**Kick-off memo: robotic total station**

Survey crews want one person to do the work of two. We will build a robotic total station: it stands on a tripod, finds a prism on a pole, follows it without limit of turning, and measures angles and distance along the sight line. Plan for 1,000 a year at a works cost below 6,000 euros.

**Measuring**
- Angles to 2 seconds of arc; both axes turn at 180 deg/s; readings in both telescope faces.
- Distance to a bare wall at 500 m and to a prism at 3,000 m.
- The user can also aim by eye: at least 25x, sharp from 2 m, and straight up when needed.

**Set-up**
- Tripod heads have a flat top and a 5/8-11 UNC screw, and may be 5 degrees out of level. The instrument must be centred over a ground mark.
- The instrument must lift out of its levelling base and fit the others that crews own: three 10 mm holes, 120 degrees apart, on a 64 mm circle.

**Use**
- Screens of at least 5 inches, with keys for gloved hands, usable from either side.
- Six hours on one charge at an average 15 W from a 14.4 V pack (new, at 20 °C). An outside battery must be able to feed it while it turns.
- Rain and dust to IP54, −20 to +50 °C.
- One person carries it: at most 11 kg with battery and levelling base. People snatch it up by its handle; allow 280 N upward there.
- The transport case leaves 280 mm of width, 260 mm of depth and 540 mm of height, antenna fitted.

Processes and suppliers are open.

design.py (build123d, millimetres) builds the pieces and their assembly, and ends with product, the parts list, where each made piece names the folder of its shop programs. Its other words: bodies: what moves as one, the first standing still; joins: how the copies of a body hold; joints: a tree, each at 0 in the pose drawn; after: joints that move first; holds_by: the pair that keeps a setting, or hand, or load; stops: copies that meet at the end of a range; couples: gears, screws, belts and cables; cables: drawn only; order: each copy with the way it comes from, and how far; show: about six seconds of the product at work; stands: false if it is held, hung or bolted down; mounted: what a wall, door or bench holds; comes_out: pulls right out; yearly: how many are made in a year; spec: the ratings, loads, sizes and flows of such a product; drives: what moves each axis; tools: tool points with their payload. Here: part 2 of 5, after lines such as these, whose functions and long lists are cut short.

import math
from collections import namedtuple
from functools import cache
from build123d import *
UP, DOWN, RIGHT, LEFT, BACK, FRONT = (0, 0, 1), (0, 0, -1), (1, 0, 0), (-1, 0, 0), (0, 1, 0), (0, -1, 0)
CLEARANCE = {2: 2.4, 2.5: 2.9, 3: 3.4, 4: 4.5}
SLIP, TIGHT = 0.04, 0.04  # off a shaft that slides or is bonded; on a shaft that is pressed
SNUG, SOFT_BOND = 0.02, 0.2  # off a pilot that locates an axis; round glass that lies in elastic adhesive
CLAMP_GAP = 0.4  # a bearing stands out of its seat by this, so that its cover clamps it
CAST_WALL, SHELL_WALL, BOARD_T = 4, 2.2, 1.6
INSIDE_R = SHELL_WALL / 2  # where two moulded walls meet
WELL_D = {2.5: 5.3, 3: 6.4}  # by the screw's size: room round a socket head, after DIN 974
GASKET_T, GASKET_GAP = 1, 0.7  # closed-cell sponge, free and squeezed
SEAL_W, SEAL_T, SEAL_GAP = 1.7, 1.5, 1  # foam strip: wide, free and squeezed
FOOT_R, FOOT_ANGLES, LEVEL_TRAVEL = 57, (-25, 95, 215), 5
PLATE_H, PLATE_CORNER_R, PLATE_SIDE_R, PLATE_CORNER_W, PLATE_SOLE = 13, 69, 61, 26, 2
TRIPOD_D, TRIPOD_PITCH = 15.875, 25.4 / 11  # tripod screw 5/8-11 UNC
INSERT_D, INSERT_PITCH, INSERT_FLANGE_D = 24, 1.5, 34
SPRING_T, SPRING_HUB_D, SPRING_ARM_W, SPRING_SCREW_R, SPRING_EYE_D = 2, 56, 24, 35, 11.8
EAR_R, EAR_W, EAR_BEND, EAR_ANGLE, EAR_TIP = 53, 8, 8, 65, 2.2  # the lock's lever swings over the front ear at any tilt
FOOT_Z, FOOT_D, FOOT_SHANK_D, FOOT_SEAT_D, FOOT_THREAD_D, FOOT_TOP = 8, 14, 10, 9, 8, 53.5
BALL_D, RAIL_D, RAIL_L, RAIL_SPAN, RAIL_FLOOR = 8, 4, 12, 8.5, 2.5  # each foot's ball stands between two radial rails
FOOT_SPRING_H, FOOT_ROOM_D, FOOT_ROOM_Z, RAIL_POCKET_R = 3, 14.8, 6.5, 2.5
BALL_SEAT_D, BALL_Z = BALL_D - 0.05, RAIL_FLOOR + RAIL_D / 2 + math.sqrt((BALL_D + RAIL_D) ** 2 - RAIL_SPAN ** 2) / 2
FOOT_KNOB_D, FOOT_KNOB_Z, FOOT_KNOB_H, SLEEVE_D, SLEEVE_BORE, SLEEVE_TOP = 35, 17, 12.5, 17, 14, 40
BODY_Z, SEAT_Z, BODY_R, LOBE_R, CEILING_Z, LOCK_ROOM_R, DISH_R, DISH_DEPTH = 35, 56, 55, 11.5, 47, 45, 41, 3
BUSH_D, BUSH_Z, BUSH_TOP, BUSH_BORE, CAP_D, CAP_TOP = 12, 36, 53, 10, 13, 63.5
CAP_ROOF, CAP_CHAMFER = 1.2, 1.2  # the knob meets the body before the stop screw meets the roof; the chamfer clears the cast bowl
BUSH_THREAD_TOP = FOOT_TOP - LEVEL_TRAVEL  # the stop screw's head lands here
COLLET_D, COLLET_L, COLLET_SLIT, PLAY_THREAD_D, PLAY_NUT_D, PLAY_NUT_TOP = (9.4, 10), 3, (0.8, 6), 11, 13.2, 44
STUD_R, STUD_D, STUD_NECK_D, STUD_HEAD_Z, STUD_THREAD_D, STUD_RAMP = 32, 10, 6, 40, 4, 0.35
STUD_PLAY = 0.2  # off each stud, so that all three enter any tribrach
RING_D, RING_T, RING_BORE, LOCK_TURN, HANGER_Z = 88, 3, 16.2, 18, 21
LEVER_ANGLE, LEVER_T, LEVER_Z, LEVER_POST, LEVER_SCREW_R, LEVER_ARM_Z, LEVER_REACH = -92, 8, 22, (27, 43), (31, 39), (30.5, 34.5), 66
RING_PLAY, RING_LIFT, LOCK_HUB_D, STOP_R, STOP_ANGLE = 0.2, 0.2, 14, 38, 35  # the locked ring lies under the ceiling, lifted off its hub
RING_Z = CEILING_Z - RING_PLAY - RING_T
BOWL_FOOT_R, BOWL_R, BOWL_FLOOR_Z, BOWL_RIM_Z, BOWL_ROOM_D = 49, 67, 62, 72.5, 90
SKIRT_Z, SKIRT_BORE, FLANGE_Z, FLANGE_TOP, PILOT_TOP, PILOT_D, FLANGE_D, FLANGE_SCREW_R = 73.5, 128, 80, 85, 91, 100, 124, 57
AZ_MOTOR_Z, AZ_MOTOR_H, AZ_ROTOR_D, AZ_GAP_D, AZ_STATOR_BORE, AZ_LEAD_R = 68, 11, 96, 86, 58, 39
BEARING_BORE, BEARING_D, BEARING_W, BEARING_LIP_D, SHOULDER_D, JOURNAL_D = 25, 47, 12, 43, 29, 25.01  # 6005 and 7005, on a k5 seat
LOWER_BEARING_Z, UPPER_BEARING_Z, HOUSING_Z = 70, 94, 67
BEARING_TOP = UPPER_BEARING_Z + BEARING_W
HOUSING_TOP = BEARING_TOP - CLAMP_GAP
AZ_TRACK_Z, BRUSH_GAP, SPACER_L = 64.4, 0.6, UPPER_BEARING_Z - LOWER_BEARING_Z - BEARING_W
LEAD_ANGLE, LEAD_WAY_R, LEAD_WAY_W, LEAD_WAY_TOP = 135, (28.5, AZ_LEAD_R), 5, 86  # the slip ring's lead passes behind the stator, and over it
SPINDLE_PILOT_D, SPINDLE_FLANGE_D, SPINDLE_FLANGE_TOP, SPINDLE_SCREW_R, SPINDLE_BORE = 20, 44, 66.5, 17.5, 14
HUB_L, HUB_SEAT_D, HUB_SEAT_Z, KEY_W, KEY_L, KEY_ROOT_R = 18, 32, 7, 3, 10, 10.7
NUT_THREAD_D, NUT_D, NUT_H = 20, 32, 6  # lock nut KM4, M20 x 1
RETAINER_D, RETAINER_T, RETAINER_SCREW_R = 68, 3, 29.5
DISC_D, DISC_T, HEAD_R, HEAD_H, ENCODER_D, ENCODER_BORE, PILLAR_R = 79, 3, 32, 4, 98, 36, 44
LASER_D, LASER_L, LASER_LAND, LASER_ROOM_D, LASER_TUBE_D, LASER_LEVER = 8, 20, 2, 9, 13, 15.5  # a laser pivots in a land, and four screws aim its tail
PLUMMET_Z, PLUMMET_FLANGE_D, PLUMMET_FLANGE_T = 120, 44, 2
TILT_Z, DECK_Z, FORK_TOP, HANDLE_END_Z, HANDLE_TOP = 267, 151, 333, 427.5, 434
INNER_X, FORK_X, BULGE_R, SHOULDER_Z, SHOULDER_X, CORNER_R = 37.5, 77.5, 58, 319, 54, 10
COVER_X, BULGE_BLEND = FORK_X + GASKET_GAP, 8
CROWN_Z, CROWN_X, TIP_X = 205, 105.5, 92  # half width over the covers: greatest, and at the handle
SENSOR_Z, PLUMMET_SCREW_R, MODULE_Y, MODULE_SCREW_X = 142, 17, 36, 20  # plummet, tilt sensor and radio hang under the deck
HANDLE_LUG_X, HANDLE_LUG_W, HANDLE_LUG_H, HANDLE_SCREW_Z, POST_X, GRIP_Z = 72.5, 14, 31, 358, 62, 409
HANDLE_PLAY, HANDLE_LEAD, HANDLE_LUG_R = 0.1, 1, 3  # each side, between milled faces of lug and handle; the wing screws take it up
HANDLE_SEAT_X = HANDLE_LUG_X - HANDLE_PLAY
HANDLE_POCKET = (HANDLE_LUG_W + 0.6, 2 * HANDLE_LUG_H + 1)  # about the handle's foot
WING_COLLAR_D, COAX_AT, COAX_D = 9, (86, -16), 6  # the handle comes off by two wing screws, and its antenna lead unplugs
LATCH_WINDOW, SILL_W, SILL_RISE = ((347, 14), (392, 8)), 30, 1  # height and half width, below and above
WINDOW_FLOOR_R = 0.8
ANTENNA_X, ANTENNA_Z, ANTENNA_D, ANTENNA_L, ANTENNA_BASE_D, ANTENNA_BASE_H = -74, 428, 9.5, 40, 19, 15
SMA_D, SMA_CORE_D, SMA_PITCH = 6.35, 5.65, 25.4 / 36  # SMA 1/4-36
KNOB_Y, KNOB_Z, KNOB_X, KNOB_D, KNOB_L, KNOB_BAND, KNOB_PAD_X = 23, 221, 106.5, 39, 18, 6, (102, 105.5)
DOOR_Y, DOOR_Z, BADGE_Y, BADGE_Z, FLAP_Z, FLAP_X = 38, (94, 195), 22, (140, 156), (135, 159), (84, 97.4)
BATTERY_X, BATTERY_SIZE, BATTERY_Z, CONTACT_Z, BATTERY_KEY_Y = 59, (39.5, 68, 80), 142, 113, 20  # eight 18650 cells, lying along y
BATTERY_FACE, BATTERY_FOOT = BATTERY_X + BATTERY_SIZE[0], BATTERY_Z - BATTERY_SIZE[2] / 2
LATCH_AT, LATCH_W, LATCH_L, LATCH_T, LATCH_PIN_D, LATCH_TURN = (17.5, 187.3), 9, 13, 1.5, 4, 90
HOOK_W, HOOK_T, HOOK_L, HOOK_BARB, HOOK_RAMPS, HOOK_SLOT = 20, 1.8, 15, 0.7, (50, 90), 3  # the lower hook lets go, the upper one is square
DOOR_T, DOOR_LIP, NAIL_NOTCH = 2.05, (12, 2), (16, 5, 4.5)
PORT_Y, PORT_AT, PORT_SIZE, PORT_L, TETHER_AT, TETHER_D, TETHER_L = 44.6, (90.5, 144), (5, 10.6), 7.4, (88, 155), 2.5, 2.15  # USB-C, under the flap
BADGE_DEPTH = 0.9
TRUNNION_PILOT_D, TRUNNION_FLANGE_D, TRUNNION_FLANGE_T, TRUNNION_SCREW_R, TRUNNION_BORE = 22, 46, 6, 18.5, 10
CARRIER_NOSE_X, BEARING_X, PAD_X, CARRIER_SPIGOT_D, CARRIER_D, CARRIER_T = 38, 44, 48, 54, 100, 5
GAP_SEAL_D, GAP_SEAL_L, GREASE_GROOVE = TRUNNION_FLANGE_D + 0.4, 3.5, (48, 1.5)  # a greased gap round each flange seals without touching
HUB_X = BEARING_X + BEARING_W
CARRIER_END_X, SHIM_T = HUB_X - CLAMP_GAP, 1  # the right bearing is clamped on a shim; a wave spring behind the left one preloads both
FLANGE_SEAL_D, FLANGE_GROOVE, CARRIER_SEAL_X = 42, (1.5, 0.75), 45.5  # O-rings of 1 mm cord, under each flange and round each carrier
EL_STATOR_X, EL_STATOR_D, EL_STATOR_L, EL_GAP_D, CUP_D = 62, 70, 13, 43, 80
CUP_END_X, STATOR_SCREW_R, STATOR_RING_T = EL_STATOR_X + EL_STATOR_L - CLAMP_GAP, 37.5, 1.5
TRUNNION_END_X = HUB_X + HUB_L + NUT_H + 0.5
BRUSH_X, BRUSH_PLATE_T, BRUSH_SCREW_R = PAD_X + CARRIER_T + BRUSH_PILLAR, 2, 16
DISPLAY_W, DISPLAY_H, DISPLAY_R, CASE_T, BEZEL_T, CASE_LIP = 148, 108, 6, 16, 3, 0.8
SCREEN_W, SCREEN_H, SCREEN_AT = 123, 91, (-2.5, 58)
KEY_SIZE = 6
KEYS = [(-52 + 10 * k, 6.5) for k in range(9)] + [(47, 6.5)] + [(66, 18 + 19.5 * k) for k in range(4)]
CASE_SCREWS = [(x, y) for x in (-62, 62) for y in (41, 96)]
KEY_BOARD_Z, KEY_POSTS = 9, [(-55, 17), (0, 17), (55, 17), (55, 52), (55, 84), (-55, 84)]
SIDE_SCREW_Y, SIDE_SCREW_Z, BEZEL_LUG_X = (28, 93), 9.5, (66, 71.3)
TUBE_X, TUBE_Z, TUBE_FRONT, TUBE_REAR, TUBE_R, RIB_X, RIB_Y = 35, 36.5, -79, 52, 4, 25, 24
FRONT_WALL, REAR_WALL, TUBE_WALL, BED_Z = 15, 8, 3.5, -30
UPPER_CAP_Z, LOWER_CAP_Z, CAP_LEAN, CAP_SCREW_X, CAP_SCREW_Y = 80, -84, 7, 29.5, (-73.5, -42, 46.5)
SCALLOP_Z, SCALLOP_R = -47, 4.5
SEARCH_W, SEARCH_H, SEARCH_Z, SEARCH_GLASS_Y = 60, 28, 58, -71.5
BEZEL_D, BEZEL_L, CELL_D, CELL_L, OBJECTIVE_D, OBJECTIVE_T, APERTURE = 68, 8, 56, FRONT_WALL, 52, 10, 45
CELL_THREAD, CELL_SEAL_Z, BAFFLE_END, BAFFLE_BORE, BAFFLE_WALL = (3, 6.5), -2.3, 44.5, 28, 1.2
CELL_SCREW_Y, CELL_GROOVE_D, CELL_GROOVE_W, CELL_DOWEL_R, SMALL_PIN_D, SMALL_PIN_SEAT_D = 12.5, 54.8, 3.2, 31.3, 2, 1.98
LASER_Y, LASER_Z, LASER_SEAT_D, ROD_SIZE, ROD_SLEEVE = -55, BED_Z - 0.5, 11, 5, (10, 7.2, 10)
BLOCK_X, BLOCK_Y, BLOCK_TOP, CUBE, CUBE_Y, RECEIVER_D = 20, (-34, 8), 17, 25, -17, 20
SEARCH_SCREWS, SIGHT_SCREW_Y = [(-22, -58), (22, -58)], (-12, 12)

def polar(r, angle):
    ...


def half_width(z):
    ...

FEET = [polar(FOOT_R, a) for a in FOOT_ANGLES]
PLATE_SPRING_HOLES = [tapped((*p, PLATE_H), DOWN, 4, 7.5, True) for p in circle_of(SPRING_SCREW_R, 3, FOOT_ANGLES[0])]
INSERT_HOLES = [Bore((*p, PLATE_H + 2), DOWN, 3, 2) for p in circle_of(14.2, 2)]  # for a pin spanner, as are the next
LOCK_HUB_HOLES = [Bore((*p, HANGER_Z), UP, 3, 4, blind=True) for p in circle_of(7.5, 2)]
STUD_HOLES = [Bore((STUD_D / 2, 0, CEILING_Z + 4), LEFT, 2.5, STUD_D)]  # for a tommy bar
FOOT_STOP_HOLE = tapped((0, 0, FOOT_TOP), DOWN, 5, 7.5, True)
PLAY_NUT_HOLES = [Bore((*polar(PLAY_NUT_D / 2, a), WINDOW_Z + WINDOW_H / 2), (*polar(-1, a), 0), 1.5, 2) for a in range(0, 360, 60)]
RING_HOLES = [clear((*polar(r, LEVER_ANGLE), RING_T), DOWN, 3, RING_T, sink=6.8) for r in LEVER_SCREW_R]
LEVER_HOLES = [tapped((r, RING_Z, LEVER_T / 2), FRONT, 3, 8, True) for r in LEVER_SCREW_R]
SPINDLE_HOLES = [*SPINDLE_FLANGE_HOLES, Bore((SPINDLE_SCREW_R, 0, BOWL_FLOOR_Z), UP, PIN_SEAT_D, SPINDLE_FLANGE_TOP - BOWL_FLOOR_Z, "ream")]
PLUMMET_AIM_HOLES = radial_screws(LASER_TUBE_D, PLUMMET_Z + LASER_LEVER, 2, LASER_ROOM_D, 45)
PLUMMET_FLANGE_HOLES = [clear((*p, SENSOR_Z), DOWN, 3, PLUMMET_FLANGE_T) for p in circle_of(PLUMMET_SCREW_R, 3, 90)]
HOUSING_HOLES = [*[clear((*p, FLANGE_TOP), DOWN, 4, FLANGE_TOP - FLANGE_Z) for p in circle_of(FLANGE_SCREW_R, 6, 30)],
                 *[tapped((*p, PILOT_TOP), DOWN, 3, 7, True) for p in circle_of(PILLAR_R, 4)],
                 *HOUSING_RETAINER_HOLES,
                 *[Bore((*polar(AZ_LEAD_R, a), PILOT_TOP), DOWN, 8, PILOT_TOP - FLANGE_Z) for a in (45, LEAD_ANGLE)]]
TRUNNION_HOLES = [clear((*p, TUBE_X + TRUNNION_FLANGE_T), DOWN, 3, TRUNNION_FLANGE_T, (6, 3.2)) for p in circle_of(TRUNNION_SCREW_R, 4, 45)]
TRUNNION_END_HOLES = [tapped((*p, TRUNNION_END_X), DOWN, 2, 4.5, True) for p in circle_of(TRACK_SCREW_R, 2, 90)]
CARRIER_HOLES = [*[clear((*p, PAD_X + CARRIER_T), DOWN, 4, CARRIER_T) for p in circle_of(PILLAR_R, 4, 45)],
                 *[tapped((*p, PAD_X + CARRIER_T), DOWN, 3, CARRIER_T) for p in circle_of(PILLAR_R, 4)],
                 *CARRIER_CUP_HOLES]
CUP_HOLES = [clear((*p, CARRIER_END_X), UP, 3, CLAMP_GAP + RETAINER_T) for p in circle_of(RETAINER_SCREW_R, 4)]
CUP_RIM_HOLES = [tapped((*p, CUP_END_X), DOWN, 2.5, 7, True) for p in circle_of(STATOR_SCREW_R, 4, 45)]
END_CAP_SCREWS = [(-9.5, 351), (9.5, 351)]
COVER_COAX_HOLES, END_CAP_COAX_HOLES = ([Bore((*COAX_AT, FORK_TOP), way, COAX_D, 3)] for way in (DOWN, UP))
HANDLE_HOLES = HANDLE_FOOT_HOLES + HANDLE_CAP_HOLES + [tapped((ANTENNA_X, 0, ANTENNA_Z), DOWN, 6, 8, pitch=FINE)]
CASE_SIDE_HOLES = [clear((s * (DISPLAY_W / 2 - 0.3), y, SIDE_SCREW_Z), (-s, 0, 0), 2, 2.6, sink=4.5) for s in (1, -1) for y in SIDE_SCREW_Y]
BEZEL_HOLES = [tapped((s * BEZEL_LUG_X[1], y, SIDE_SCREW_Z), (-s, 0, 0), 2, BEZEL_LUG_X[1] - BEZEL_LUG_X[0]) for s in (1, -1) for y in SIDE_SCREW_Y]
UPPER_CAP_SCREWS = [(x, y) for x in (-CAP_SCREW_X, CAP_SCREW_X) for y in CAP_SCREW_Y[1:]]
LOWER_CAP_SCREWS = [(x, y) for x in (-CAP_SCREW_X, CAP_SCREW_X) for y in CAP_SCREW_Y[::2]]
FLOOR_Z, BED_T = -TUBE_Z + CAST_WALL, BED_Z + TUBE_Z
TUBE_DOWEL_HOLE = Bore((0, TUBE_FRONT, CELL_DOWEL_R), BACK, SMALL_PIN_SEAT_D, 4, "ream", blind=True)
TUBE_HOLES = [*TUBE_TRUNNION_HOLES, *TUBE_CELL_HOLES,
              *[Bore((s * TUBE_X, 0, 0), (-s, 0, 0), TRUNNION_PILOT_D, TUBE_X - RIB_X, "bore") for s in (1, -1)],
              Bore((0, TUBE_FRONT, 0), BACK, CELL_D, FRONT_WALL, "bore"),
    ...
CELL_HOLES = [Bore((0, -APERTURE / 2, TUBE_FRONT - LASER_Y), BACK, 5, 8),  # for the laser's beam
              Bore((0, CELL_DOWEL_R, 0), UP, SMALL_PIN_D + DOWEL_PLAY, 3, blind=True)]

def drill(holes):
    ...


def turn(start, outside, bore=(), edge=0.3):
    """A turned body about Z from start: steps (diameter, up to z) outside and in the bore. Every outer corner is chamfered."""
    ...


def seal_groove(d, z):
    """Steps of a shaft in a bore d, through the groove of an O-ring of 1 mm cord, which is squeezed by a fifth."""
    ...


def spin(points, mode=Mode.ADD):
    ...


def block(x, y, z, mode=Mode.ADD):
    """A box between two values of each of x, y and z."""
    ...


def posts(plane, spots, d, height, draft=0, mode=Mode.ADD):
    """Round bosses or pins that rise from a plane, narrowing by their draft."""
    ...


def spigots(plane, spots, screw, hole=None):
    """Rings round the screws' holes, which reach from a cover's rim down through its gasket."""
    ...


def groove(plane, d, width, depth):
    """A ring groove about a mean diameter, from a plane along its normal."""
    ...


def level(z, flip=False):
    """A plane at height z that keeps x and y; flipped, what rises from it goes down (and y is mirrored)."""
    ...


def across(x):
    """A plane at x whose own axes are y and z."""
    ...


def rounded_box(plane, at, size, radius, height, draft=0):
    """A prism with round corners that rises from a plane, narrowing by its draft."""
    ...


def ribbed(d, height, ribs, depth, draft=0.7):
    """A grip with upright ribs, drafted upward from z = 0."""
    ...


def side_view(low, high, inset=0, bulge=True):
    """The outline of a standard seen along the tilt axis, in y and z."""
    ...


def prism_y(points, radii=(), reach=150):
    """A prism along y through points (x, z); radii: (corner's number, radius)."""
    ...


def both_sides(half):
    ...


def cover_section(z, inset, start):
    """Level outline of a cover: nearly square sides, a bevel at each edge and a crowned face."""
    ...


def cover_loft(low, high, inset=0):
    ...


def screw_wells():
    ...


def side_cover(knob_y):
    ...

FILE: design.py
def door_prism(grow, draft=-1):
    return rounded_box(across(94), (0, sum(DOOR_Z) / 2), (2 * (DOOR_Y + grow), DOOR_Z[1] - DOOR_Z[0] + 2 * grow), 3 + grow, 14, draft)


def bay_prism(grow):
    with BuildPart() as bay:
        add(rounded_box(across(BATTERY_X - grow), (0, BATTERY_Z), [size + 0.6 + 2 * grow for size in BATTERY_SIZE[1:]], 3 + grow, 48, -0.7))
        fillet(bay.edges().group_by(Axis.X)[0], INSIDE_R + grow)
    return bay.part


HOOKS = [(z, s, round(half_width(z) - DOOR_T - HOOK_L, 1)) for z,
         s in ((DOOR_Z[0] + 3.7, -1), (DOOR_Z[1] - 3.7, 1))]  # slot's height, barb's side, x of the catch


def under_face(depth):
    """All that lies deeper than this under a cover's face."""
    return cover_loft(FLANGE_Z - 3, FORK_TOP + 3, round(depth, 2))


def door_well():
    """The door's room in the left cover, with a rebate all round for its seal."""
    with BuildPart() as land:
        add(door_prism(-SEAL_W - 0.3, 1))
        add(under_face(DOOR_T + 0.05), mode=Mode.INTERSECT)
    with BuildPart() as well:
        add(door_prism(0))
        add([under_face(DOOR_T + SEAL_GAP), land.part], mode=Mode.SUBTRACT)
    return well.part


def make_door_seal():
    """A bought foam strip, at its free thickness."""
    with BuildPart() as seal:
        add(door_prism(-0.2, 0))
        add(door_prism(-0.2 - SEAL_W, 0), mode=Mode.SUBTRACT)
        add(under_face(DOOR_T + SEAL_GAP - SEAL_T), mode=Mode.INTERSECT)
        add(under_face(DOOR_T + SEAL_GAP), mode=Mode.SUBTRACT)
    return seal.part


def hook_slots():
    return [rounded_box(across(x), (0, z), (HOOK_W + 1, HOOK_SLOT), 0.4, HOOK_L + 4, -0.6) for z, _, x in HOOKS]


def hook_relief(z, s, reach):
    """Beyond a hook the door's inner face runs straight on, the way that the mould's slide leaves."""
    start = z + s * (HOOK_SLOT / 2 - 0.2)
    with BuildPart() as relief:
        extrude(cover_section(start, DOOR_T - 0.05, COVER_X), reach, dir=(0, 0, s))
        block((COVER_X, CROWN_X), (-HOOK_W / 2 - 1, HOOK_W / 2 + 1), (0, FORK_TOP), Mode.INTERSECT)
    return relief.part


def nail_notch(grow=0):
    """Under the lip at the door's lower edge"""
    width, height, depth = NAIL_NOTCH
    return rounded_box(across(half_width(DOOR_Z[0]) - depth - grow), (0, DOOR_Z[0] - height / 2 + 0.1), (width + 2 * grow, height + 2 * grow), 0.5 + grow, 8, -2)


def latch_pocket(grow=0):
    """Two of its walls are the latch's stops."""
    (y, z), half = LATCH_AT, LATCH_W / 2 + 0.1
    width, height = half + LATCH_L + 1.5, 2 * half + 2
    return rounded_box(across(BATTERY_FACE - grow), (y - half + width / 2, z + half - height / 2), (width + 2 * grow, height + 2 * grow), 1.5 + grow, 10, -0.7)


PORT = Plane.XZ.offset(-PORT_Y)  # floor of the flap's recess; z runs into the cover
FLAP_MIDDLE_Z, FLAP_H = sum(FLAP_Z) / 2, FLAP_Z[1] - FLAP_Z[0]


def port_pad():
    return rounded_box(across(FLAP_X[0] - 2), (PORT_Y + 1, FLAP_MIDDLE_Z), (6, FLAP_H + 4), 0.5, 24, -0.7)


def port_body(grow, length, draft=0):
    return rounded_box(PORT, PORT_AT, [size + 2 * grow for size in PORT_SIZE], 2 + grow, length, draft)


def port_holes():
    with BuildPart() as holes:
        add([port_body(0.1, 3, 1), port_body(1.1, 0.8)])
        posts(PORT, [TETHER_AT], TETHER_D, 3)
    return holes.part


@cache
def left_cover_moulding():
    with BuildPart() as ledge:
        add(door_prism(2))
        add(under_face(4.2), mode=Mode.SUBTRACT)
        add(bay_prism(1.8))
        fillet([e for e in ledge.edges(Select.NEW) if e.center().X < CROWN_X - 3], INSIDE_R)
        add([nail_notch(1.3), latch_pocket(1.8), port_pad()])
        posts(across(BATTERY_FACE - 7), [LATCH_AT], 8, 6, -0.7)
        for z, _, x in HOOKS:  # a sleeve round each of the door's hooks, whose end is the catch
            add(rounded_box(across(x), (0, z), (HOOK_W + 4, HOOK_SLOT + 3.6), 0.8, HOOK_L + 2, -0.7))
        add(under_face(0.8), mode=Mode.INTERSECT)
    with BuildPart() as cover:
        add(side_cover(-KNOB_Y))
        add(ledge.part)
        screw_wells()
        add([door_well(), bay_prism(0), latch_pocket(), nail_notch(), *hook_slots()], mode=Mode.SUBTRACT)
        posts(across(BATTERY_FACE - 5.5), [LATCH_AT], 4, 5.5, mode=Mode.SUBTRACT)
        add(rounded_box(across(BATTERY_X - 1), (BATTERY_KEY_Y, BATTERY_FOOT + 0.2), (2.4, 3.6), 0.6, 35, 0.7))  # the pack goes in one way only
        block((BATTERY_X - 3, BATTERY_X + 1), (-10, 10), (CONTACT_Z - 3, CONTACT_Z + 3), Mode.SUBTRACT)
        add([rounded_box(PORT, (FLAP_X[0] + 10, FLAP_MIDDLE_Z), (20, FLAP_H), 3, -5, -1), port_holes()], mode=Mode.SUBTRACT)
    return cover.part


def make_left_cover():
    with BuildPart() as cover:
        add(left_cover_moulding())
        drill(COVER_COAX_HOLES)
    return cover.part


def make_port_flap():
    """Its plug shuts the socket; its barbed stud stays in the cover when the flap is peeled back."""
    with BuildPart() as flap:
        add(rounded_box(PORT, (sum(FLAP_X) / 2, FLAP_MIDDLE_Z), (FLAP_X[1] - FLAP_X[0] - 0.4, FLAP_H - 0.4), 2.8, -4, 1))
        add(under_face(0), mode=Mode.INTERSECT)
        add(port_body(-1.1, 2.5, 1))
        posts(PORT, [TETHER_AT], TETHER_D + 0.3, TETHER_L)
        posts(PORT.offset(TETHER_L), [TETHER_AT], TETHER_D + 1, 1.2, 25)
    return flap.part


def make_battery_latch():
    """Turns over the pack's upper edge, under a wave washer; drawn shut."""
    with BuildPart() as latch:
        with BuildSketch():
            with Locations([(0, (LATCH_W / 2 - LATCH_L) / 2)]):
                SlotOverall(LATCH_L + LATCH_W / 2, LATCH_W, rotation=90)
            Circle(LATCH_PIN_D / 2 + 0.1, mode=Mode.SUBTRACT)
        extrude(amount=LATCH_T)
    return latch.part


def make_battery_door():
    """Keeps the rain out; the latch holds the pack. A nail under its lip pulls the lower hook free, and the door tilts out of the upper one."""
    width, reach = DOOR_LIP
    with BuildPart() as door:
        add([door_prism(-0.4, 1), rounded_box(across(94), (0, DOOR_Z[0]), (width, 2 * reach), 1, 14, 1)])
        add(under_face(0), mode=Mode.INTERSECT)
        add(under_face(DOOR_T), mode=Mode.SUBTRACT)
        for (z, s, catch), ramp in zip(HOOKS, HOOK_RAMPS):
            edge, run = HOOK_SLOT / 2, math.tan(math.radians(90 - ramp))
            root, tip, crest, face, barb = half_width(z) - 1, catch - 3.8, catch - HOOK_BARB * run, edge - 0.2, edge + HOOK_BARB
            add(hook_relief(z, s, 5 + reach), mode=Mode.SUBTRACT)
            section = [(root, face - HOOK_T - 0.1), (tip, face - HOOK_T + 0.15), (tip, face - 0.4), (crest - 0.6, barb), (crest, barb),
                       (catch + 0.2 * run, face), (root, face)]
            add(prism_y([(x, z + s * out) for x, out in section]) & rounded_box(across(root + 1), (0, z), (HOOK_W, 10), 1, tip - root - 2, 0.8))
        add(rounded_box(across(half_width(sum(BADGE_Z) / 2) - BADGE_DEPTH), (0, sum(BADGE_Z) / 2), (2 * BADGE_Y, BADGE_Z[1] - BADGE_Z[0]), 1, 3, -3),
            mode=Mode.SUBTRACT)
    return door.part


def make_jog_knob():
    r = KNOB_D / 2
    with BuildPart() as knob:
        add(ribbed(KNOB_D, KNOB_L, 60, 0.5))
        spin([(0, KNOB_L), (r - 5, KNOB_L - 0.6), (r - 2, KNOB_L - 1.6), (r + 1, KNOB_L - 4.5), (r + 1, KNOB_L + 1), (0, KNOB_L + 1)], Mode.SUBTRACT)
        spin([(r - 0.8, KNOB_L - KNOB_BAND), (r + 1, KNOB_L - KNOB_BAND - 1), (r + 1, KNOB_L), (r - 0.9, KNOB_L)], Mode.SUBTRACT)
        spin([(0, 0), (r - 2.8, 0), (r - 3.1, KNOB_L - 4.5), (r - 5, KNOB_L - 3), (5.2, KNOB_L - 2.6), (5, 5), (0, 5)], Mode.SUBTRACT)
        posts(level(5), [(0, 0)], 6.4, 4, 1.5, Mode.SUBTRACT)
        posts(level(9), [(0, 0)], 6 - 2 * TIGHT, KNOB_L - 12, mode=Mode.SUBTRACT)  # the shaft's knurl bites into this bore
    return knob.part


def flatted(d):
    """Section of a shaft with one flat."""
    with BuildSketch() as shaft:
        Circle(d / 2)
        with Locations([(0.75 * d, 0)]):
            Rectangle(d, d, mode=Mode.SUBTRACT)
    return shaft.sketch


# Handle

def latch_window(x, depth, grow, draft):
    (low, wide), (high, narrow) = LATCH_WINDOW
    with BuildPart() as window:
        for rise in (0, depth):
            k = grow + rise * math.tan(math.radians(draft))
            with BuildSketch(across(x + rise)) as view:
                Polygon(*both_sides([(wide + k, low - k), (narrow + k, high + k)]), align=None)
                fillet(view.vertices(), 1 + k)
        loft(ruled=True)
    return window.part


@cache
def handle_casting(stock=0):
    with BuildPart() as handle:
        extrude(Plane.YZ * side_view(FORK_TOP, HANDLE_TOP + 2, bulge=False), COVER_X, both=True)
        with BuildSketch(Plane.XZ):
            with BuildLine():
                arch = ThreePointArc((-COVER_X - 1, HANDLE_END_Z), (0, HANDLE_TOP), (COVER_X + 1, HANDLE_END_Z))
                Polyline(arch @ 1, (COVER_X + 1, FORK_TOP - 1), (-COVER_X - 1, FORK_TOP - 1), arch @ 0)
            make_face()
        extrude(amount=50, both=True, mode=Mode.INTERSECT)
        fillet([e for e in handle.edges() if e.center().Z > HANDLE_END_Z + 2], 2.5)
        with BuildSketch(Plane.XZ) as opening:
            with BuildLine():
                grip = ThreePointArc((-POST_X, GRIP_Z + 3.5), (0, GRIP_Z), (POST_X, GRIP_Z + 3.5))
                Polyline(grip @ 1, *both_sides([(POST_X, FORK_TOP + 7), (SHOULDER_X - 1, FORK_TOP - 1)]), grip @ 0)
            make_face()
            fillet(opening.vertices().group_by(Axis.Y)[-1], 3)
            fillet(opening.vertices().filter_by_position(Axis.Y, FORK_TOP + 5, FORK_TOP + 9), 8)
        extrude(amount=50, both=True, mode=Mode.SUBTRACT)
        fillet([e for e in handle.edges() if abs(e.center().X) <= POST_X + 0.01 and FORK_TOP + 0.5 < e.center().Z < GRIP_Z + 5 and abs(e.center().Y) > 5], 3)
        for s in (1, -1):
            add(rounded_box(across(s * (HANDLE_SEAT_X + stock)), (0, FORK_TOP), HANDLE_POCKET, HANDLE_LUG_R, s * 8), mode=Mode.SUBTRACT)
            lead_in = [(-HANDLE_LEAD, 0), (HANDLE_LEAD, 0), (HANDLE_LEAD, 2 * HANDLE_LEAD)]
            add(prism_y([(s * (HANDLE_SEAT_X + x), FORK_TOP + z) for x, z in lead_in], reach=HANDLE_POCKET[0] / 2), mode=Mode.SUBTRACT)
            add(rounded_box(across(s * (POST_X - 1)), (0, 378), (15, 20), 1.5, s * 20), mode=Mode.SUBTRACT)
            add(rounded_box(across(s * (POST_X + 6)), (0, 409), (16, 22), 3, s * 12), mode=Mode.SUBTRACT)
    return handle.part


def make_handle():
    with BuildPart() as handle:
        add(handle_casting())
        posts(level(ANTENNA_Z), [(ANTENNA_X, 0)], ANTENNA_BASE_D + 1, 5, mode=Mode.SUBTRACT)
        drill(HANDLE_HOLES)
    return handle.part


@cache
def end_cap_skin(inset=0):
    start, low, high = COVER_X - (2 if inset else 0), FORK_TOP + 0.1 + inset, HANDLE_END_Z - inset
    with BuildPart() as skin:
        add(cover_loft(FORK_TOP - 3, HANDLE_END_Z + 2, inset))
        add(prism_y([(start, low), (CROWN_X, low + 0.5), (CROWN_X, high - 5), (start, high)]), mode=Mode.INTERSECT)
    return skin.part


def end_cap_room():
    """The room round the window's well, with all its corners rounded."""
    with BuildPart() as room:
        add(end_cap_skin(SHELL_WALL))
        ends = room.faces().filter_by(GeomType.PLANE).sort_by(Axis.Z)
        fillet([e for wall in (ends[0], ends[-1]) for e in wall.edges() if e.center().X > COVER_X], INSIDE_R)
        add(latch_window(COVER_X, 26, 1.8, 1), mode=Mode.SUBTRACT)
        fillet(room.edges(Select.NEW), INSIDE_R)
    return room.part


@cache
def end_cap_moulding():
    low, high = FORK_TOP + 1.5, LATCH_WINDOW[0][0] + 1
    with BuildPart() as sill:
        add(rounded_box(across(TIP_X), (0, (low + high) / 2), (SILL_W, high - low), 1.5, 12, 2))
        add(cover_loft(FORK_TOP - 3, HANDLE_END_Z + 2, -SILL_RISE), mode=Mode.INTERSECT)
        add(cover_loft(FORK_TOP - 3, HANDLE_END_Z + 2, SHELL_WALL / 2), mode=Mode.SUBTRACT)
    with BuildPart() as well:
        add(latch_window(COVER_X + SHELL_WALL, 24, 0, 1))
        fillet(well.faces().sort_by(Axis.X)[0].edges(), WINDOW_FLOOR_R)
    with BuildPart() as cap:
        add(end_cap_skin())
        add(end_cap_room(), mode=Mode.SUBTRACT)
        add(sill.part)
        add(well.part, mode=Mode.SUBTRACT)
        posts(across(COVER_X), END_CAP_SCREWS, CLEARANCE[3], SHELL_WALL, mode=Mode.SUBTRACT)
        posts(across(COVER_X), [(0, HANDLE_SCREW_Z)], WING_COLLAR_D + 0.5, SHELL_WALL, mode=Mode.SUBTRACT)
    return cap.part


def make_handle_end():
    with BuildPart() as cap:
        add(end_cap_moulding())
        drill(END_CAP_COAX_HOLES)
    return cap.part


# Display

DISPLAY_MIDDLE = (0, DISPLAY_H / 2)


def inside_rim(inset):
    return DISPLAY_W - 2 * inset, DISPLAY_H - 2 * inset


def make_bezel_seal():
    """A bought foam strip, at its free thickness."""
    with BuildPart() as seal:
        for inset, mode in ((CASE_LIP + 0.1, Mode.ADD), (CASE_LIP + 0.1 + SEAL_W, Mode.SUBTRACT)):
            add(rounded_box(level(CASE_T - SEAL_GAP), DISPLAY_MIDDLE, inside_rim(inset), DISPLAY_R - inset, SEAL_T), mode=mode)
    return seal.part


@cache
def case_skin(inset=0):
    top = CASE_T + (1 if inset else 0)
    with BuildPart() as skin:
        add(rounded_box(level(top), DISPLAY_MIDDLE, inside_rim(inset), DISPLAY_R - inset, inset - top, 2.5))
        chamfer(skin.edges().group_by(Axis.Z)[0], 1.5 - inset / 2)
    return skin.part


@cache
def case_moulding():
    with BuildPart() as case:
        add(case_skin())
        add(case_skin(SHELL_WALL), mode=Mode.SUBTRACT)
        add(rounded_box(level(CASE_T - SEAL_GAP), DISPLAY_MIDDLE, inside_rim(CASE_LIP), DISPLAY_R - CASE_LIP, SEAL_GAP, -2), mode=Mode.SUBTRACT)
        posts(level(SHELL_WALL), KEY_POSTS, 5.2, KEY_BOARD_Z - SHELL_WALL, 1)
        posts(level(SHELL_WALL), KEY_POSTS, 1.8, KEY_BOARD_Z, mode=Mode.SUBTRACT)
        posts(level(0), CASE_SCREWS, CLEARANCE[3], SHELL_WALL, mode=Mode.SUBTRACT)
        spigots(level(0), CASE_SCREWS, 3)
        add(rounded_box(level(0), (0, 68), (50, 24), 4, SHELL_WALL, -1), mode=Mode.SUBTRACT)
    return case.part


def make_display_case():
    with BuildPart() as case:
        add(case_moulding())
        drill(CASE_SIDE_HOLES)
    return case.part


@cache
def bezel_moulding():
    with BuildPart() as bezel:
        add(rounded_box(level(CASE_T), DISPLAY_MIDDLE, (DISPLAY_W, DISPLAY_H), DISPLAY_R, BEZEL_T, 3))
        chamfer(bezel.edges().group_by(Axis.Z)[-1], 1)
        add(rounded_box(level(CASE_T), SCREEN_AT, (SCREEN_W, SCREEN_H), 0.8, BEZEL_T, -2), mode=Mode.SUBTRACT)
        add([rounded_box(level(CASE_T), p, (KEY_SIZE + 0.4, KEY_SIZE + 0.4), 2, BEZEL_T, -1) for p in KEYS], mode=Mode.SUBTRACT)
        width = BEZEL_LUG_X[1] - BEZEL_LUG_X[0]
        add([rounded_box(level(CASE_T), (s * sum(BEZEL_LUG_X) / 2, y), (width + 0.1, 7), 0.8, SIDE_SCREW_Z - 3 - CASE_T, 0.6) for s in (1,
                -1) for y in SIDE_SCREW_Y])
    return bezel.part


def make_display_bezel():
    with BuildPart() as bezel:
        add(bezel_moulding())
        drill(BEZEL_HOLES)
    return bezel.part


MAT_Z, PLUNGER_RISE, MAT_WEB = KEY_BOARD_Z + BOARD_T, 2.25, 0.6


def make_key_mat():
    """Each key hangs on a thin web, and its plunger stands 0.2 over a switch."""
    with BuildPart() as mat:
        with BuildSketch(level(MAT_Z)) as strip:
            Polygon((-57, 3), (70.5, 3), (70.5, 23.5), (65.5, 23.5), (65.5, 32.5), (70.5, 32.5), (70.5, 82), (61.6, 82), (61.6, 10.6), (-57, 10.6), align=None)
            fillet(strip.vertices(), 1.5)
        extrude(amount=CASE_T - MAT_Z, dir=UP)
        add([rounded_box(level(CASE_T), p, (KEY_SIZE, KEY_SIZE), 1.8, BEZEL_T + 0.8, 3) for p in KEYS])
        room = CASE_T - MAT_WEB - MAT_Z
        add([rounded_box(level(MAT_Z), (x, y), (8, 10) if y < 10 else (11, 8), 0.5, room, 2) for x, y in KEYS], mode=Mode.SUBTRACT)
        posts(level(MAT_Z + PLUNGER_RISE), KEYS, 3, room - PLUNGER_RISE, -5)
    return mat.part


# Telescope

TUBE_MIDDLE, TUBE_SIZE = (0, (TUBE_FRONT + TUBE_REAR) / 2), (2 * TUBE_X, TUBE_REAR - TUBE_FRONT)


@cache
def tube_casting(stock=0):
    inner = TUBE_X - TUBE_WALL
    with BuildPart() as tube:
        add(rounded_box(level(-TUBE_Z - stock), TUBE_MIDDLE, TUBE_SIZE, TUBE_R, 2 * (TUBE_Z + stock)))
        with BuildSketch(level(FLOOR_Z)) as room:
            boss = CAP_SCREW_Y[1]
            Polygon(*both_sides([(inner, TUBE_FRONT + FRONT_WALL), (inner, boss - 4), (RIB_X + 1, boss - 4), (RIB_X + 1, boss + 4), (inner, boss + 4),
                                 (inner, -RIB_Y), (RIB_X, -RIB_Y),
                                 (RIB_X, RIB_Y), (inner, RIB_Y), (inner, TUBE_REAR - REAR_WALL - 2), (RIB_X, TUBE_REAR - REAR_WALL - 2),
                                 (RIB_X - 3, TUBE_REAR - REAR_WALL)]), align=None)
            fillet(room.vertices(), 2)
        extrude(amount=2 * TUBE_Z, dir=UP, mode=Mode.SUBTRACT)
        add(rounded_box(level(FLOOR_Z), (0, -26.5), (2 * BLOCK_X - 2, 71), 3, BED_Z - FLOOR_Z + stock))
        for s in (1, -1) if stock else ():  # seats of the trunnions
            block((s * inner, s * (TUBE_X + stock)), (-RIB_Y, RIB_Y), (-TUBE_Z - stock, TUBE_Z + stock))
        for h in TUBE_HOLES:
            if h.kind == "bore":
                posts(Plane(h.at, z_dir=h.way).offset(-1.5), [(0, 0)], h.d - 2 * stock, h.depth + 1.8, mode=Mode.SUBTRACT)
    return tube.part


def make_telescope_body():
    with BuildPart() as tube:
        add(tube_casting())
        drill([*TUBE_HOLES, TUBE_DOWEL_HOLE])
        width, depth = FLANGE_GROOVE
        for x in (TUBE_X - depth, -TUBE_X):
            groove(across(x), FLANGE_SEAL_D + 1, width, depth)
    return tube.part


@cache
def cap_skin(top, edge, inset=0):
    """A cap of the telescope from the body's face to top: its front leans back, and its outer edges are round."""
    s = 1 if top > 0 else -1
    rim, end = s * (TUBE_Z + GASKET_GAP), top - s * inset
    start = rim - s * (1 if inset else 0)
    with BuildPart() as skin:
        for z in (start, end):
            f = (z - rim) / (top - rim)
            front, rear = TUBE_FRONT + CAP_LEAN * f + inset, TUBE_REAR - f - inset
            with BuildSketch(level(z)), Locations([(0, (front + rear) / 2)]):
                RectangleRounded(2 * (TUBE_X - 0.8 * f - inset), rear - front, TUBE_R + (edge - TUBE_R + 1) * f - inset)
        loft(ruled=True)
        fillet(skin.edges().group_by(Axis.Z)[-1 if s > 0 else 0], edge - inset)
    return skin.part


UPPER_CAP, LOWER_CAP = (UPPER_CAP_Z, 4.5), (LOWER_CAP_Z, 8)
CAP_RIM = TUBE_Z + GASKET_GAP


def search_recess(y, grow=0, depth=12):
    return rounded_box(Plane.XZ.offset(-y), (0, SEARCH_Z), (SEARCH_W + 2 * grow, SEARCH_H + 2 * grow), 1.5 + max(grow, 0), depth, -2)


def make_upper_cap():
    with BuildPart() as bosses:
        posts(level(CAP_RIM), UPPER_CAP_SCREWS, WELL_D[2.5] + 2.6, UPPER_CAP_Z - CAP_RIM, -0.5)
        add(rounded_box(level(UPPER_CAP_Z), (0, SEARCH_GLASS_Y - 4), (2 * TUBE_X + 6, 12), 1, SEARCH_Z - SEARCH_H / 2 - 2 - UPPER_CAP_Z, 0.8))
        add(cap_skin(*UPPER_CAP, SHELL_WALL / 2), mode=Mode.INTERSECT)
    with BuildPart() as cap:
        add(cap_skin(*UPPER_CAP))
        add(cap_skin(*UPPER_CAP, SHELL_WALL), mode=Mode.SUBTRACT)
        add(bosses.part)
        posts(level(CAP_RIM + 3), UPPER_CAP_SCREWS, WELL_D[2.5], UPPER_CAP_Z - CAP_RIM, -0.5, Mode.SUBTRACT)
        posts(level(CAP_RIM), UPPER_CAP_SCREWS, CLEARANCE[2.5], 3, -1, Mode.SUBTRACT)
        spigots(level(CAP_RIM), UPPER_CAP_SCREWS, 2.5)
        add([search_recess(SEARCH_GLASS_Y), search_recess(SEARCH_GLASS_Y + 2, -2.5, 3)], mode=Mode.SUBTRACT)
    return cap.part


def scallops(grow=0):
    """The four hollows at the lower cap's corners, in which its screws sit."""
    r = SCALLOP_R + grow
    return [rounded_box(level(SCALLOP_Z + grow), (x + math.copysign(4, x), y + math.copysign(4, y)), (2 * r + 8, 2 * r + 8), r, -42, -0.8) for x,
            y in LOWER_CAP_SCREWS]

def make_lower_cap():
    with BuildPart() as room:
        add(cap_skin(*LOWER_CAP, SHELL_WALL))
        add(scallops(1.8), mode=Mode.SUBTRACT)
        fillet(room.edges(Select.NEW), INSIDE_R)
    with BuildPart() as bosses:
        posts(level(SCALLOP_Z), LOWER_CAP_SCREWS, 7.4, -CAP_RIM - SCALLOP_Z, 1)
        add(cap_skin(*LOWER_CAP, SHELL_WALL / 2), mode=Mode.INTERSECT)
    with BuildPart() as cap:
        add(cap_skin(*LOWER_CAP))
        add(room.part, mode=Mode.SUBTRACT)
        add(bosses.part)
        add(scallops(), mode=Mode.SUBTRACT)
        posts(level(SCALLOP_Z), LOWER_CAP_SCREWS, CLEARANCE[2.5], -CAP_RIM - SCALLOP_Z, -0.6, Mode.SUBTRACT)
        spigots(level(-CAP_RIM, True), [(x, -y) for x, y in LOWER_CAP_SCREWS], 2.5)
        posts(level(LOWER_CAP_Z), [(0, y) for y in SIGHT_SCREW_Y], CLEARANCE[2], SHELL_WALL, mode=Mode.SUBTRACT)
    return cap.part


@cache
def cell_blank():
    """z runs toward the target, from the body's front face. A cone behind the lens keeps stray light out.
    A dowel clocks the cell; its screw enters a groove behind the glass, and beds the spigot in the body's bore."""
    mouth, throat = APERTURE / 2, BAFFLE_BORE / 2
    with BuildPart() as cell:
        turn(-CELL_L, [(CELL_D - SNUG, -CELL_SCREW_Y - CELL_GROOVE_W / 2), (CELL_GROOVE_D, CELL_GROOVE_W / 2 - CELL_SCREW_Y), *seal_groove(CELL_D, CELL_SEAL_Z),
                       (CELL_D - SNUG, 0), (BEZEL_D, BEZEL_L)],
             [(APERTURE, -OBJECTIVE_T), (OBJECTIVE_D + SOFT_BOND, CELL_THREAD[0] - 1.5), (CELL_D + 0.4, CELL_THREAD[0]), (CELL_D, CELL_THREAD[1]),
              (BEZEL_D - 7, BEZEL_L)], 0.25)
        spin([(mouth, 0.5 - CELL_L), (mouth, -CELL_L), (throat, 1.5 - BAFFLE_END), (throat, -BAFFLE_END), (throat + BAFFLE_WALL, -BAFFLE_END),
              (mouth + BAFFLE_WALL, -CELL_L), (mouth + BAFFLE_WALL, 0.5 - CELL_L)])
    return cell.part


def make_lens_cell():
    with BuildPart() as cell:
        add(cell_blank())
        drill(CELL_HOLES)
    return cell.part


def make_antenna_base():
    with BuildPart() as base:
        turn(-8, [(6, -1.5), (5, 0), (ANTENNA_BASE_D, ANTENNA_BASE_H - 2), (ANTENNA_BASE_D - 5, ANTENNA_BASE_H)],
             [(2.8, ANTENNA_BASE_H - 9), (SMA_CORE_D, ANTENNA_BASE_H - 7.5), (SMA_D, ANTENNA_BASE_H)], 0.8)
    return base.part


# Inside the tribrach

@cache
def insert_blank():
    with BuildPart() as blank:
        turn(0.5, [(INSERT_D, PLATE_H - 2.5), (INSERT_D - 2.2, PLATE_H), (INSERT_FLANGE_D, PLATE_H + 2)], [(TRIPOD_D, PLATE_H + 2)], 0.5)
    return blank.part


def make_tripod_insert():
    with BuildPart() as insert:
        add(insert_blank())
        drill(INSERT_HOLES)
    return insert.part


def spring_outline(ear):
    """The spring plate, flat, with its three ears reaching to a radius."""
    with BuildSketch() as outline:
        Circle(SPRING_HUB_D / 2)
        with PolarLocations(FOOT_R / 2, 3, FOOT_ANGLES[0]):
            SlotCenterToCenter(FOOT_R, SPRING_ARM_W)
        with PolarLocations(ear / 2, 3, FOOT_ANGLES[0] + 60):
            Rectangle(ear, EAR_W)
        Circle(INSERT_FLANGE_D / 2 + 0.5, mode=Mode.SUBTRACT)
        with Locations(FEET):
            Circle(SPRING_EYE_D / 2, mode=Mode.SUBTRACT)
        with Locations([h.at[:2] for h in PLATE_SPRING_HOLES]):
            Circle(CLEARANCE[4] / 2, mode=Mode.SUBTRACT)
    return outline.sketch


def make_spring_plate():
    """Each arm backs a wave spring, which holds a foot on its rails with 80 N and goes solid under a knock."""
    with BuildPart() as plate:
        extrude(spring_outline(EAR_R - EAR_BEND), SPRING_T, dir=UP)
        for a in FOOT_ANGLES:
            with BuildSketch(Plane.XZ.rotated((0, 0, a + 60))) as ear:
                with Locations([(EAR_R - EAR_BEND, SPRING_T + EAR_BEND)]):
                    Circle(EAR_BEND + SPRING_T)
                    Circle(EAR_BEND, mode=Mode.SUBTRACT)
                    Polygon((0, 0), polar(2 * EAR_BEND, -90), polar(2 * EAR_BEND, EAR_ANGLE - 90), align=None, mode=Mode.INTERSECT)
                    with Locations(Rot(0, 0, EAR_ANGLE - 90) * Pos(EAR_BEND, 0)):
                        Rectangle(SPRING_T, EAR_TIP, align=Align.MIN)
            extrude(amount=EAR_W / 2, both=True)
    return plate.part


@cache
def footscrew_blank():
    knob_top = FOOT_KNOB_Z + FOOT_KNOB_H
    with BuildPart() as blank:
        turn(FOOT_Z, [(FOOT_D, PLATE_H - FOOT_SPRING_H), (FOOT_SHANK_D, FOOT_KNOB_Z), (FOOT_SEAT_D + 0.08, knob_top - 0.5), (FOOT_THREAD_D - 1.1, knob_top + 1),
                      (FOOT_THREAD_D, FOOT_TOP)], [(BALL_SEAT_D, BALL_Z + BALL_D / 2), (0, FOOT_TOP)], 0.3)
    return blank.part


def make_footscrew():
    """A ball is pressed into its foot, and a stop screw closes its top."""
    with BuildPart() as screw:
        add(footscrew_blank())
        drill([FOOT_STOP_HOLE])
    return screw.part


COLLET_TOP = BUSH_Z + COLLET_L


@cache
def bush_blank():
    foot, neck = COLLET_D
    with BuildPart() as blank:
        turn(BUSH_Z, [(neck, COLLET_TOP + 1), (PLAY_THREAD_D, PLAY_NUT_TOP), (neck, CEILING_Z - 1.5), (15, CEILING_Z), (BUSH_D + TIGHT, BUSH_TOP)],
             [(FOOT_THREAD_D, BUSH_THREAD_TOP), (BUSH_BORE, BUSH_TOP)], 0.2)
        spin([(foot / 2, BUSH_Z), (neck / 2, BUSH_Z), (neck / 2, COLLET_TOP)], Mode.SUBTRACT)
    return blank.part


def make_footscrew_bush():
    """Its lower end is a slit cone, which the play nut closes on the footscrew's thread."""
    width, depth = COLLET_SLIT
    with BuildPart() as bush:
        add(bush_blank())
        block((-BUSH_D, BUSH_D), (-width / 2, width / 2), (BUSH_Z, BUSH_Z + depth), Mode.SUBTRACT)
    return bush.part


@cache
def play_nut_blank():
    foot, neck = COLLET_D
    with BuildPart() as blank:
        turn(BUSH_Z, [(PLAY_NUT_D, PLAY_NUT_TOP)], [(foot, COLLET_TOP), (PLAY_THREAD_D, PLAY_NUT_TOP)], 0.2)
        spin([(0, BUSH_Z), (foot / 2, BUSH_Z), (neck / 2, COLLET_TOP), (0, COLLET_TOP)], Mode.SUBTRACT)
    return blank.part


def make_play_nut():
    with BuildPart() as nut:
        add(play_nut_blank())
        drill(PLAY_NUT_HOLES)
    return nut.part


def make_footscrew_cap():
    with BuildPart() as cap:
        turn(BUSH_TOP + 0.2, [(BUSH_D + TIGHT, SEAT_Z), (CAP_D, CAP_TOP)], [(BUSH_BORE, CAP_TOP - CAP_ROOF), (0, CAP_TOP)], 0.3)
        spin([(CAP_D / 2 - CAP_CHAMFER, CAP_TOP), (CAP_D / 2, CAP_TOP), (CAP_D / 2, CAP_TOP - CAP_CHAMFER)], Mode.SUBTRACT)
    return cap.part


def make_lock_ring():
    """Each keyhole's narrow end rides up on the head of a stud, so that the wave spring draws the instrument onto its seat.
    Both faces are greased: the lever slides with 11 N at its tip, and climbs the heads with 26 N."""
    with BuildPart() as ring:
        with BuildSketch():
            Circle(RING_D / 2)
            Circle(RING_BORE / 2 + 0.1, mode=Mode.SUBTRACT)
            for r, angle, width in [*((STUD_R, a, STUD_NECK_D + 0.4) for a in FOOT_ANGLES), (STOP_R, STOP_ANGLE, 3.2)]:
                SlotArc(Edge.make_three_point_arc(*(polar(r, angle - LOCK_TURN * k / 2) for k in range(3))), width, mode=Mode.SUBTRACT)
            with Locations([polar(STUD_R, a - LOCK_TURN) for a in FOOT_ANGLES]):
                Circle(STUD_D / 2 + 0.4, mode=Mode.SUBTRACT)
        extrude(amount=RING_T)
        drill(RING_HOLES)
    return ring.part


def lever_outline():
    """x is the radius and y the height: a post under the ring, and an arm that reaches out under the body's notch."""
    (inner, outer), (low, high) = LEVER_POST, LEVER_ARM_Z
    with BuildSketch() as outline:
        Polygon((inner, LEVER_Z), (outer, LEVER_Z), (outer, low), (LEVER_REACH, low), (LEVER_REACH, high), (outer, high), (outer, RING_Z), (inner, RING_Z),
                align=None)
        fillet([v for v in outline.vertices() if v.Y < RING_Z], 2)
    return outline.sketch


def make_lock_lever():
    with BuildPart() as lever:
        extrude(lever_outline(), LEVER_T, dir=UP)
        drill(LEVER_HOLES)
    return lever.part


@cache
def lock_hub_blank():
    with BuildPart() as blank:
        turn(HANGER_Z, [(22, RING_Z - 4), (30, RING_Z - RING_LIFT), (RING_BORE - 0.2, CEILING_Z), (LOCK_HUB_D - 1.5, CEILING_Z + 1.5),
                        (LOCK_HUB_D, SEAT_Z - DISH_DEPTH)], [(8, SEAT_Z - DISH_DEPTH)], 0.5)
    return blank.part


def make_lock_hub():
    """Centres the lock ring, and carries it while the lock is open; the plummet's beam passes through."""
    with BuildPart() as hub:
        add(lock_hub_blank())
        drill(LOCK_HUB_HOLES)
    return hub.part


@cache
def stud_blank():
    r = (STUD_D - STUD_PLAY) / 2
    with BuildPart() as blank:
        turn(STUD_HEAD_Z, [(2 * r, RING_Z), (STUD_NECK_D, CEILING_Z + 0.3), (2 * r, SEAT_Z), (STUD_THREAD_D - 1, SEAT_Z + 1.5), (STUD_THREAD_D, BOWL_FLOOR_Z)],
             edge=0.4)
        spin([(STUD_NECK_D / 2 + 0.5, RING_Z), (r, RING_Z), (r, RING_Z - STUD_RAMP)], Mode.SUBTRACT)
    return blank.part


def make_stud():
    with BuildPart() as stud:
        add(stud_blank())
        drill(STUD_HOLES)
    return stud.part


# Both motor axes

def shaft_end(bearing_end):
    """Steps of a shaft beyond its last bearing: the hub's seat, a relief and the lock nut's thread."""
    nut = bearing_end + HUB_L
    return [(JOURNAL_D, bearing_end), (BEARING_BORE - SLIP, nut - 0.5), (NUT_THREAD_D - 1.6, nut + 1.5), (NUT_THREAD_D, nut + NUT_H + 0.5)]


def keyway(bearing_end):
    with BuildSketch(Plane((KEY_ROOT_R, 0, bearing_end + HUB_L / 2), x_dir=UP, z_dir=RIGHT)) as slot:
        SlotOverall(KEY_L, KEY_W)
    extrude(slot.sketch, KEY_W, dir=RIGHT, mode=Mode.SUBTRACT)


@cache
def spindle_blank():
    steps = [(SPINDLE_PILOT_D - SLIP, BOWL_FLOOR_Z), (SPINDLE_FLANGE_D, SPINDLE_FLANGE_TOP), (SHOULDER_D, LOWER_BEARING_Z), *shaft_end(BEARING_TOP)]
    with BuildPart() as blank:
        turn(BOWL_FLOOR_Z - 4, steps, [(SPINDLE_BORE, steps[-1][1])], 0.5)
    return blank.part


def make_spindle():
    with BuildPart() as spindle:
        add(spindle_blank())
        keyway(BEARING_TOP)
        drill(SPINDLE_HOLES)
    return spindle.part


@cache
def trunnion_blank():
    steps = [(TRUNNION_PILOT_D - SNUG, TUBE_X), (TRUNNION_FLANGE_D, TUBE_X + TRUNNION_FLANGE_T), (SHOULDER_D, BEARING_X), *shaft_end(HUB_X)]
    with BuildPart() as blank:
        turn(TUBE_X - 4, steps, [(TRUNNION_BORE, TRUNNION_END_X)], 0.5)
    return blank.part


def make_trunnion():
    with BuildPart() as trunnion:
        add(trunnion_blank())
        keyway(HUB_X)
        drill(TRUNNION_HOLES + TRUNNION_END_HOLES)
    return trunnion.part


@cache
def housing_blank():
    with BuildPart() as blank:
        turn(HOUSING_Z, [(AZ_STATOR_BORE - SLIP, AZ_MOTOR_Z + AZ_MOTOR_H), (AZ_STATOR_BORE + 6, FLANGE_Z), (FLANGE_D, FLANGE_TOP), (PILOT_D - SLIP, PILOT_TOP),
                         (RETAINER_D, HOUSING_TOP)],
             [(BEARING_LIP_D, LOWER_BEARING_Z), (BEARING_D, HOUSING_TOP)], 0.5)
    return blank.part


def make_bearing_housing():
    with BuildPart() as housing:
        add(housing_blank())
        with BuildSketch(level(HOUSING_Z)), Locations([polar(sum(LEAD_WAY_R) / 2, LEAD_ANGLE)]):
            SlotCenterToCenter(LEAD_WAY_R[1] - LEAD_WAY_R[0], LEAD_WAY_W, rotation=LEAD_ANGLE)
        extrude(amount=LEAD_WAY_TOP - HOUSING_Z, mode=Mode.SUBTRACT)
        drill(HOUSING_HOLES)
    return housing.part


def make_bearing_spacer(stock=0):
    """Ground to one length with the inner spacer: clamped solid, the matched pair has the preload that its maker ground in."""
    with BuildPart() as spacer:
        turn(-stock, [(BEARING_D - 0.1, SPACER_L + stock)], [(BEARING_LIP_D - 1, SPACER_L + stock)])
    return spacer.part


def make_inner_spacer(stock=0):
    """Takes the lock nut's force past the balls."""
    with BuildPart() as spacer:
        turn(-stock, [(SHOULDER_D + 1, SPACER_L + stock)], [(BEARING_BORE + 0.1, SPACER_L + stock)])
    return spacer.part


@cache
def plummet_holder_blank():
    with BuildPart() as blank:
        turn(PLUMMET_Z, [(LASER_TUBE_D, SENSOR_Z - PLUMMET_FLANGE_T), (PLUMMET_FLANGE_D, SENSOR_Z)],
             [(LASER_D, PLUMMET_Z + LASER_LAND), (LASER_ROOM_D, SENSOR_Z)], 0.2)
    return blank.part


def make_plummet_holder():
    """Turns with the fork and dips into the spindle's bore; the plummet is aimed until its dot stands still."""
    with BuildPart() as holder:
        add(plummet_holder_blank())
        drill(PLUMMET_AIM_HOLES + PLUMMET_FLANGE_HOLES)
    return holder.part


def make_bearing_retainer():
    with BuildPart() as retainer:
        with BuildSketch():
            Circle(RETAINER_D / 2)
            Circle(BEARING_LIP_D / 2, mode=Mode.SUBTRACT)
            with PolarLocations(RETAINER_SCREW_R, 4):
                Circle(CLEARANCE[3] / 2, mode=Mode.SUBTRACT)
        extrude(amount=RETAINER_T)
    return retainer.part


KEYWAY_R = KEY_ROOT_R + KEY_W + 0.2


@cache
def hub_blank():
    with BuildPart() as blank:
        turn(0, [(HUB_SEAT_D - 1, HUB_SEAT_Z - 3), (40, HUB_SEAT_Z), (HUB_SEAT_D - SLIP, HUB_L)], [(BEARING_BORE, HUB_L)], 0.4)
    return blank.part


def make_axis_hub():
    """Carries a code disc or the elevation rotor; its steel grows with the heat nearly as the glass does."""
    with BuildPart() as hub:
        add(hub_blank())
        block((0, KEYWAY_R), (-KEY_W / 2, KEY_W / 2), (0, HUB_L), Mode.SUBTRACT)
    return hub.part


@cache
def carrier_blank():
    (groove_d, groove_w), land = GREASE_GROOVE, CARRIER_NOSE_X + 0.8
    with BuildPart() as blank:
        turn(CARRIER_NOSE_X, [*seal_groove(CARRIER_SPIGOT_D, CARRIER_SEAL_X), (CARRIER_SPIGOT_D - SNUG, PAD_X), (CARRIER_D, PAD_X + CARRIER_T),
                              (RETAINER_D - SLIP, CARRIER_END_X)],
             [(GAP_SEAL_D, land), (groove_d, land + groove_w), (GAP_SEAL_D, CARRIER_NOSE_X + GAP_SEAL_L), (BEARING_LIP_D, BEARING_X - SHIM_T),
              (BEARING_D, CARRIER_END_X)], 0.2)
    return blank.part


def make_bearing_carrier():
    with BuildPart() as carrier:
        add(carrier_blank())
        drill(CARRIER_HOLES)
    return carrier.part


@cache
def cup_blank():
    with BuildPart() as blank:
        turn(HUB_X - 2, [(CUP_D, CUP_END_X)],
             [(RETAINER_D, CARRIER_END_X), (BEARING_D + 1, HUB_X + CLAMP_GAP), (BEARING_LIP_D, HUB_X + RETAINER_T), (EL_STATOR_D - 3, EL_STATOR_X),
              (EL_STATOR_D, CUP_END_X)], 0.4)
    return blank.part


def make_motor_cup():
    """Holds the elevation stator; the sprung bearing floats under its floor."""
    with BuildPart() as cup:
        add(cup_blank())
        drill(CUP_HOLES + CUP_RIM_HOLES)
    return cup.part


def make_stator_ring():
    """Clamps the stator by its yoke, so that it comes out again."""
    with BuildPart() as ring:
        with BuildSketch():
            Circle(CUP_D / 2 + 0.5)
            Circle(EL_STATOR_D / 2 - 2, mode=Mode.SUBTRACT)
            with Locations([h.at[:2] for h in CUP_RIM_HOLES]):
                Circle(CLEARANCE[2.5] / 2, mode=Mode.SUBTRACT)
        extrude(amount=STATOR_RING_T)
    return ring.part


def make_brush_plate():
    with BuildPart() as plate:
        with BuildSketch():
            SlotCenterToCenter(2 * PILLAR_R, 14)
            for x, d in ((PILLAR_R, CLEARANCE[3]), (BRUSH_SCREW_R, CLEARANCE[2.5])):
                with Locations((x, 0), (-x, 0)):
                    Circle(d / 2, mode=Mode.SUBTRACT)
        extrude(amount=BRUSH_PLATE_T)
    return plate.part


# Inside the telescope
# Objective f 110 and focus lens f -53 give f 250 at the reticle, behind 61 mm of folded path in the prism: 30 x with the eyepiece.
# From infinity to 1.5 m the focus lens moves 12.2 toward the eye. The eyepiece is set by 0.07 a dioptre.
# The receiver's axis is fixed. Four screws set the reticle on it, and four more the laser's beam; the aiming camera's zero is calibrated.
# Before each distance the filter disc swings a prism into the beam, which sends it straight to the receiver as the zero of the phase.

SPANNER_SLOT = (2, 1.5)


@cache
def retainer_blank():
    start, end = CELL_THREAD
    with BuildPart() as blank:
        spin([(24.5, 0), (OBJECTIVE_D / 2 - 0.2, 0), (OBJECTIVE_D / 2 - 0.2, start), (CELL_D / 2 - 0.4, start), (CELL_D / 2, start + 0.4),
              (CELL_D / 2, end - 0.4), (CELL_D / 2 - 0.4, end), (26.3, end), (24.5, 1)])
    return blank.part


def make_lens_retainer():
    width, depth = SPANNER_SLOT
    with BuildPart() as retainer:
        add(retainer_blank())
        block((-CELL_D, CELL_D), (-width / 2, width / 2), (CELL_THREAD[1] - depth, CELL_THREAD[1]), Mode.SUBTRACT)
    return retainer.part


def make_prism_sleeve():
    """The dark ring in the lens's middle: it keeps the outgoing light from the receiver."""
    d, bore, length = ROD_SLEEVE
    with BuildPart() as sleeve:
        turn(0, [(d, length)], [(bore, length)], 0.2)
    return sleeve.part
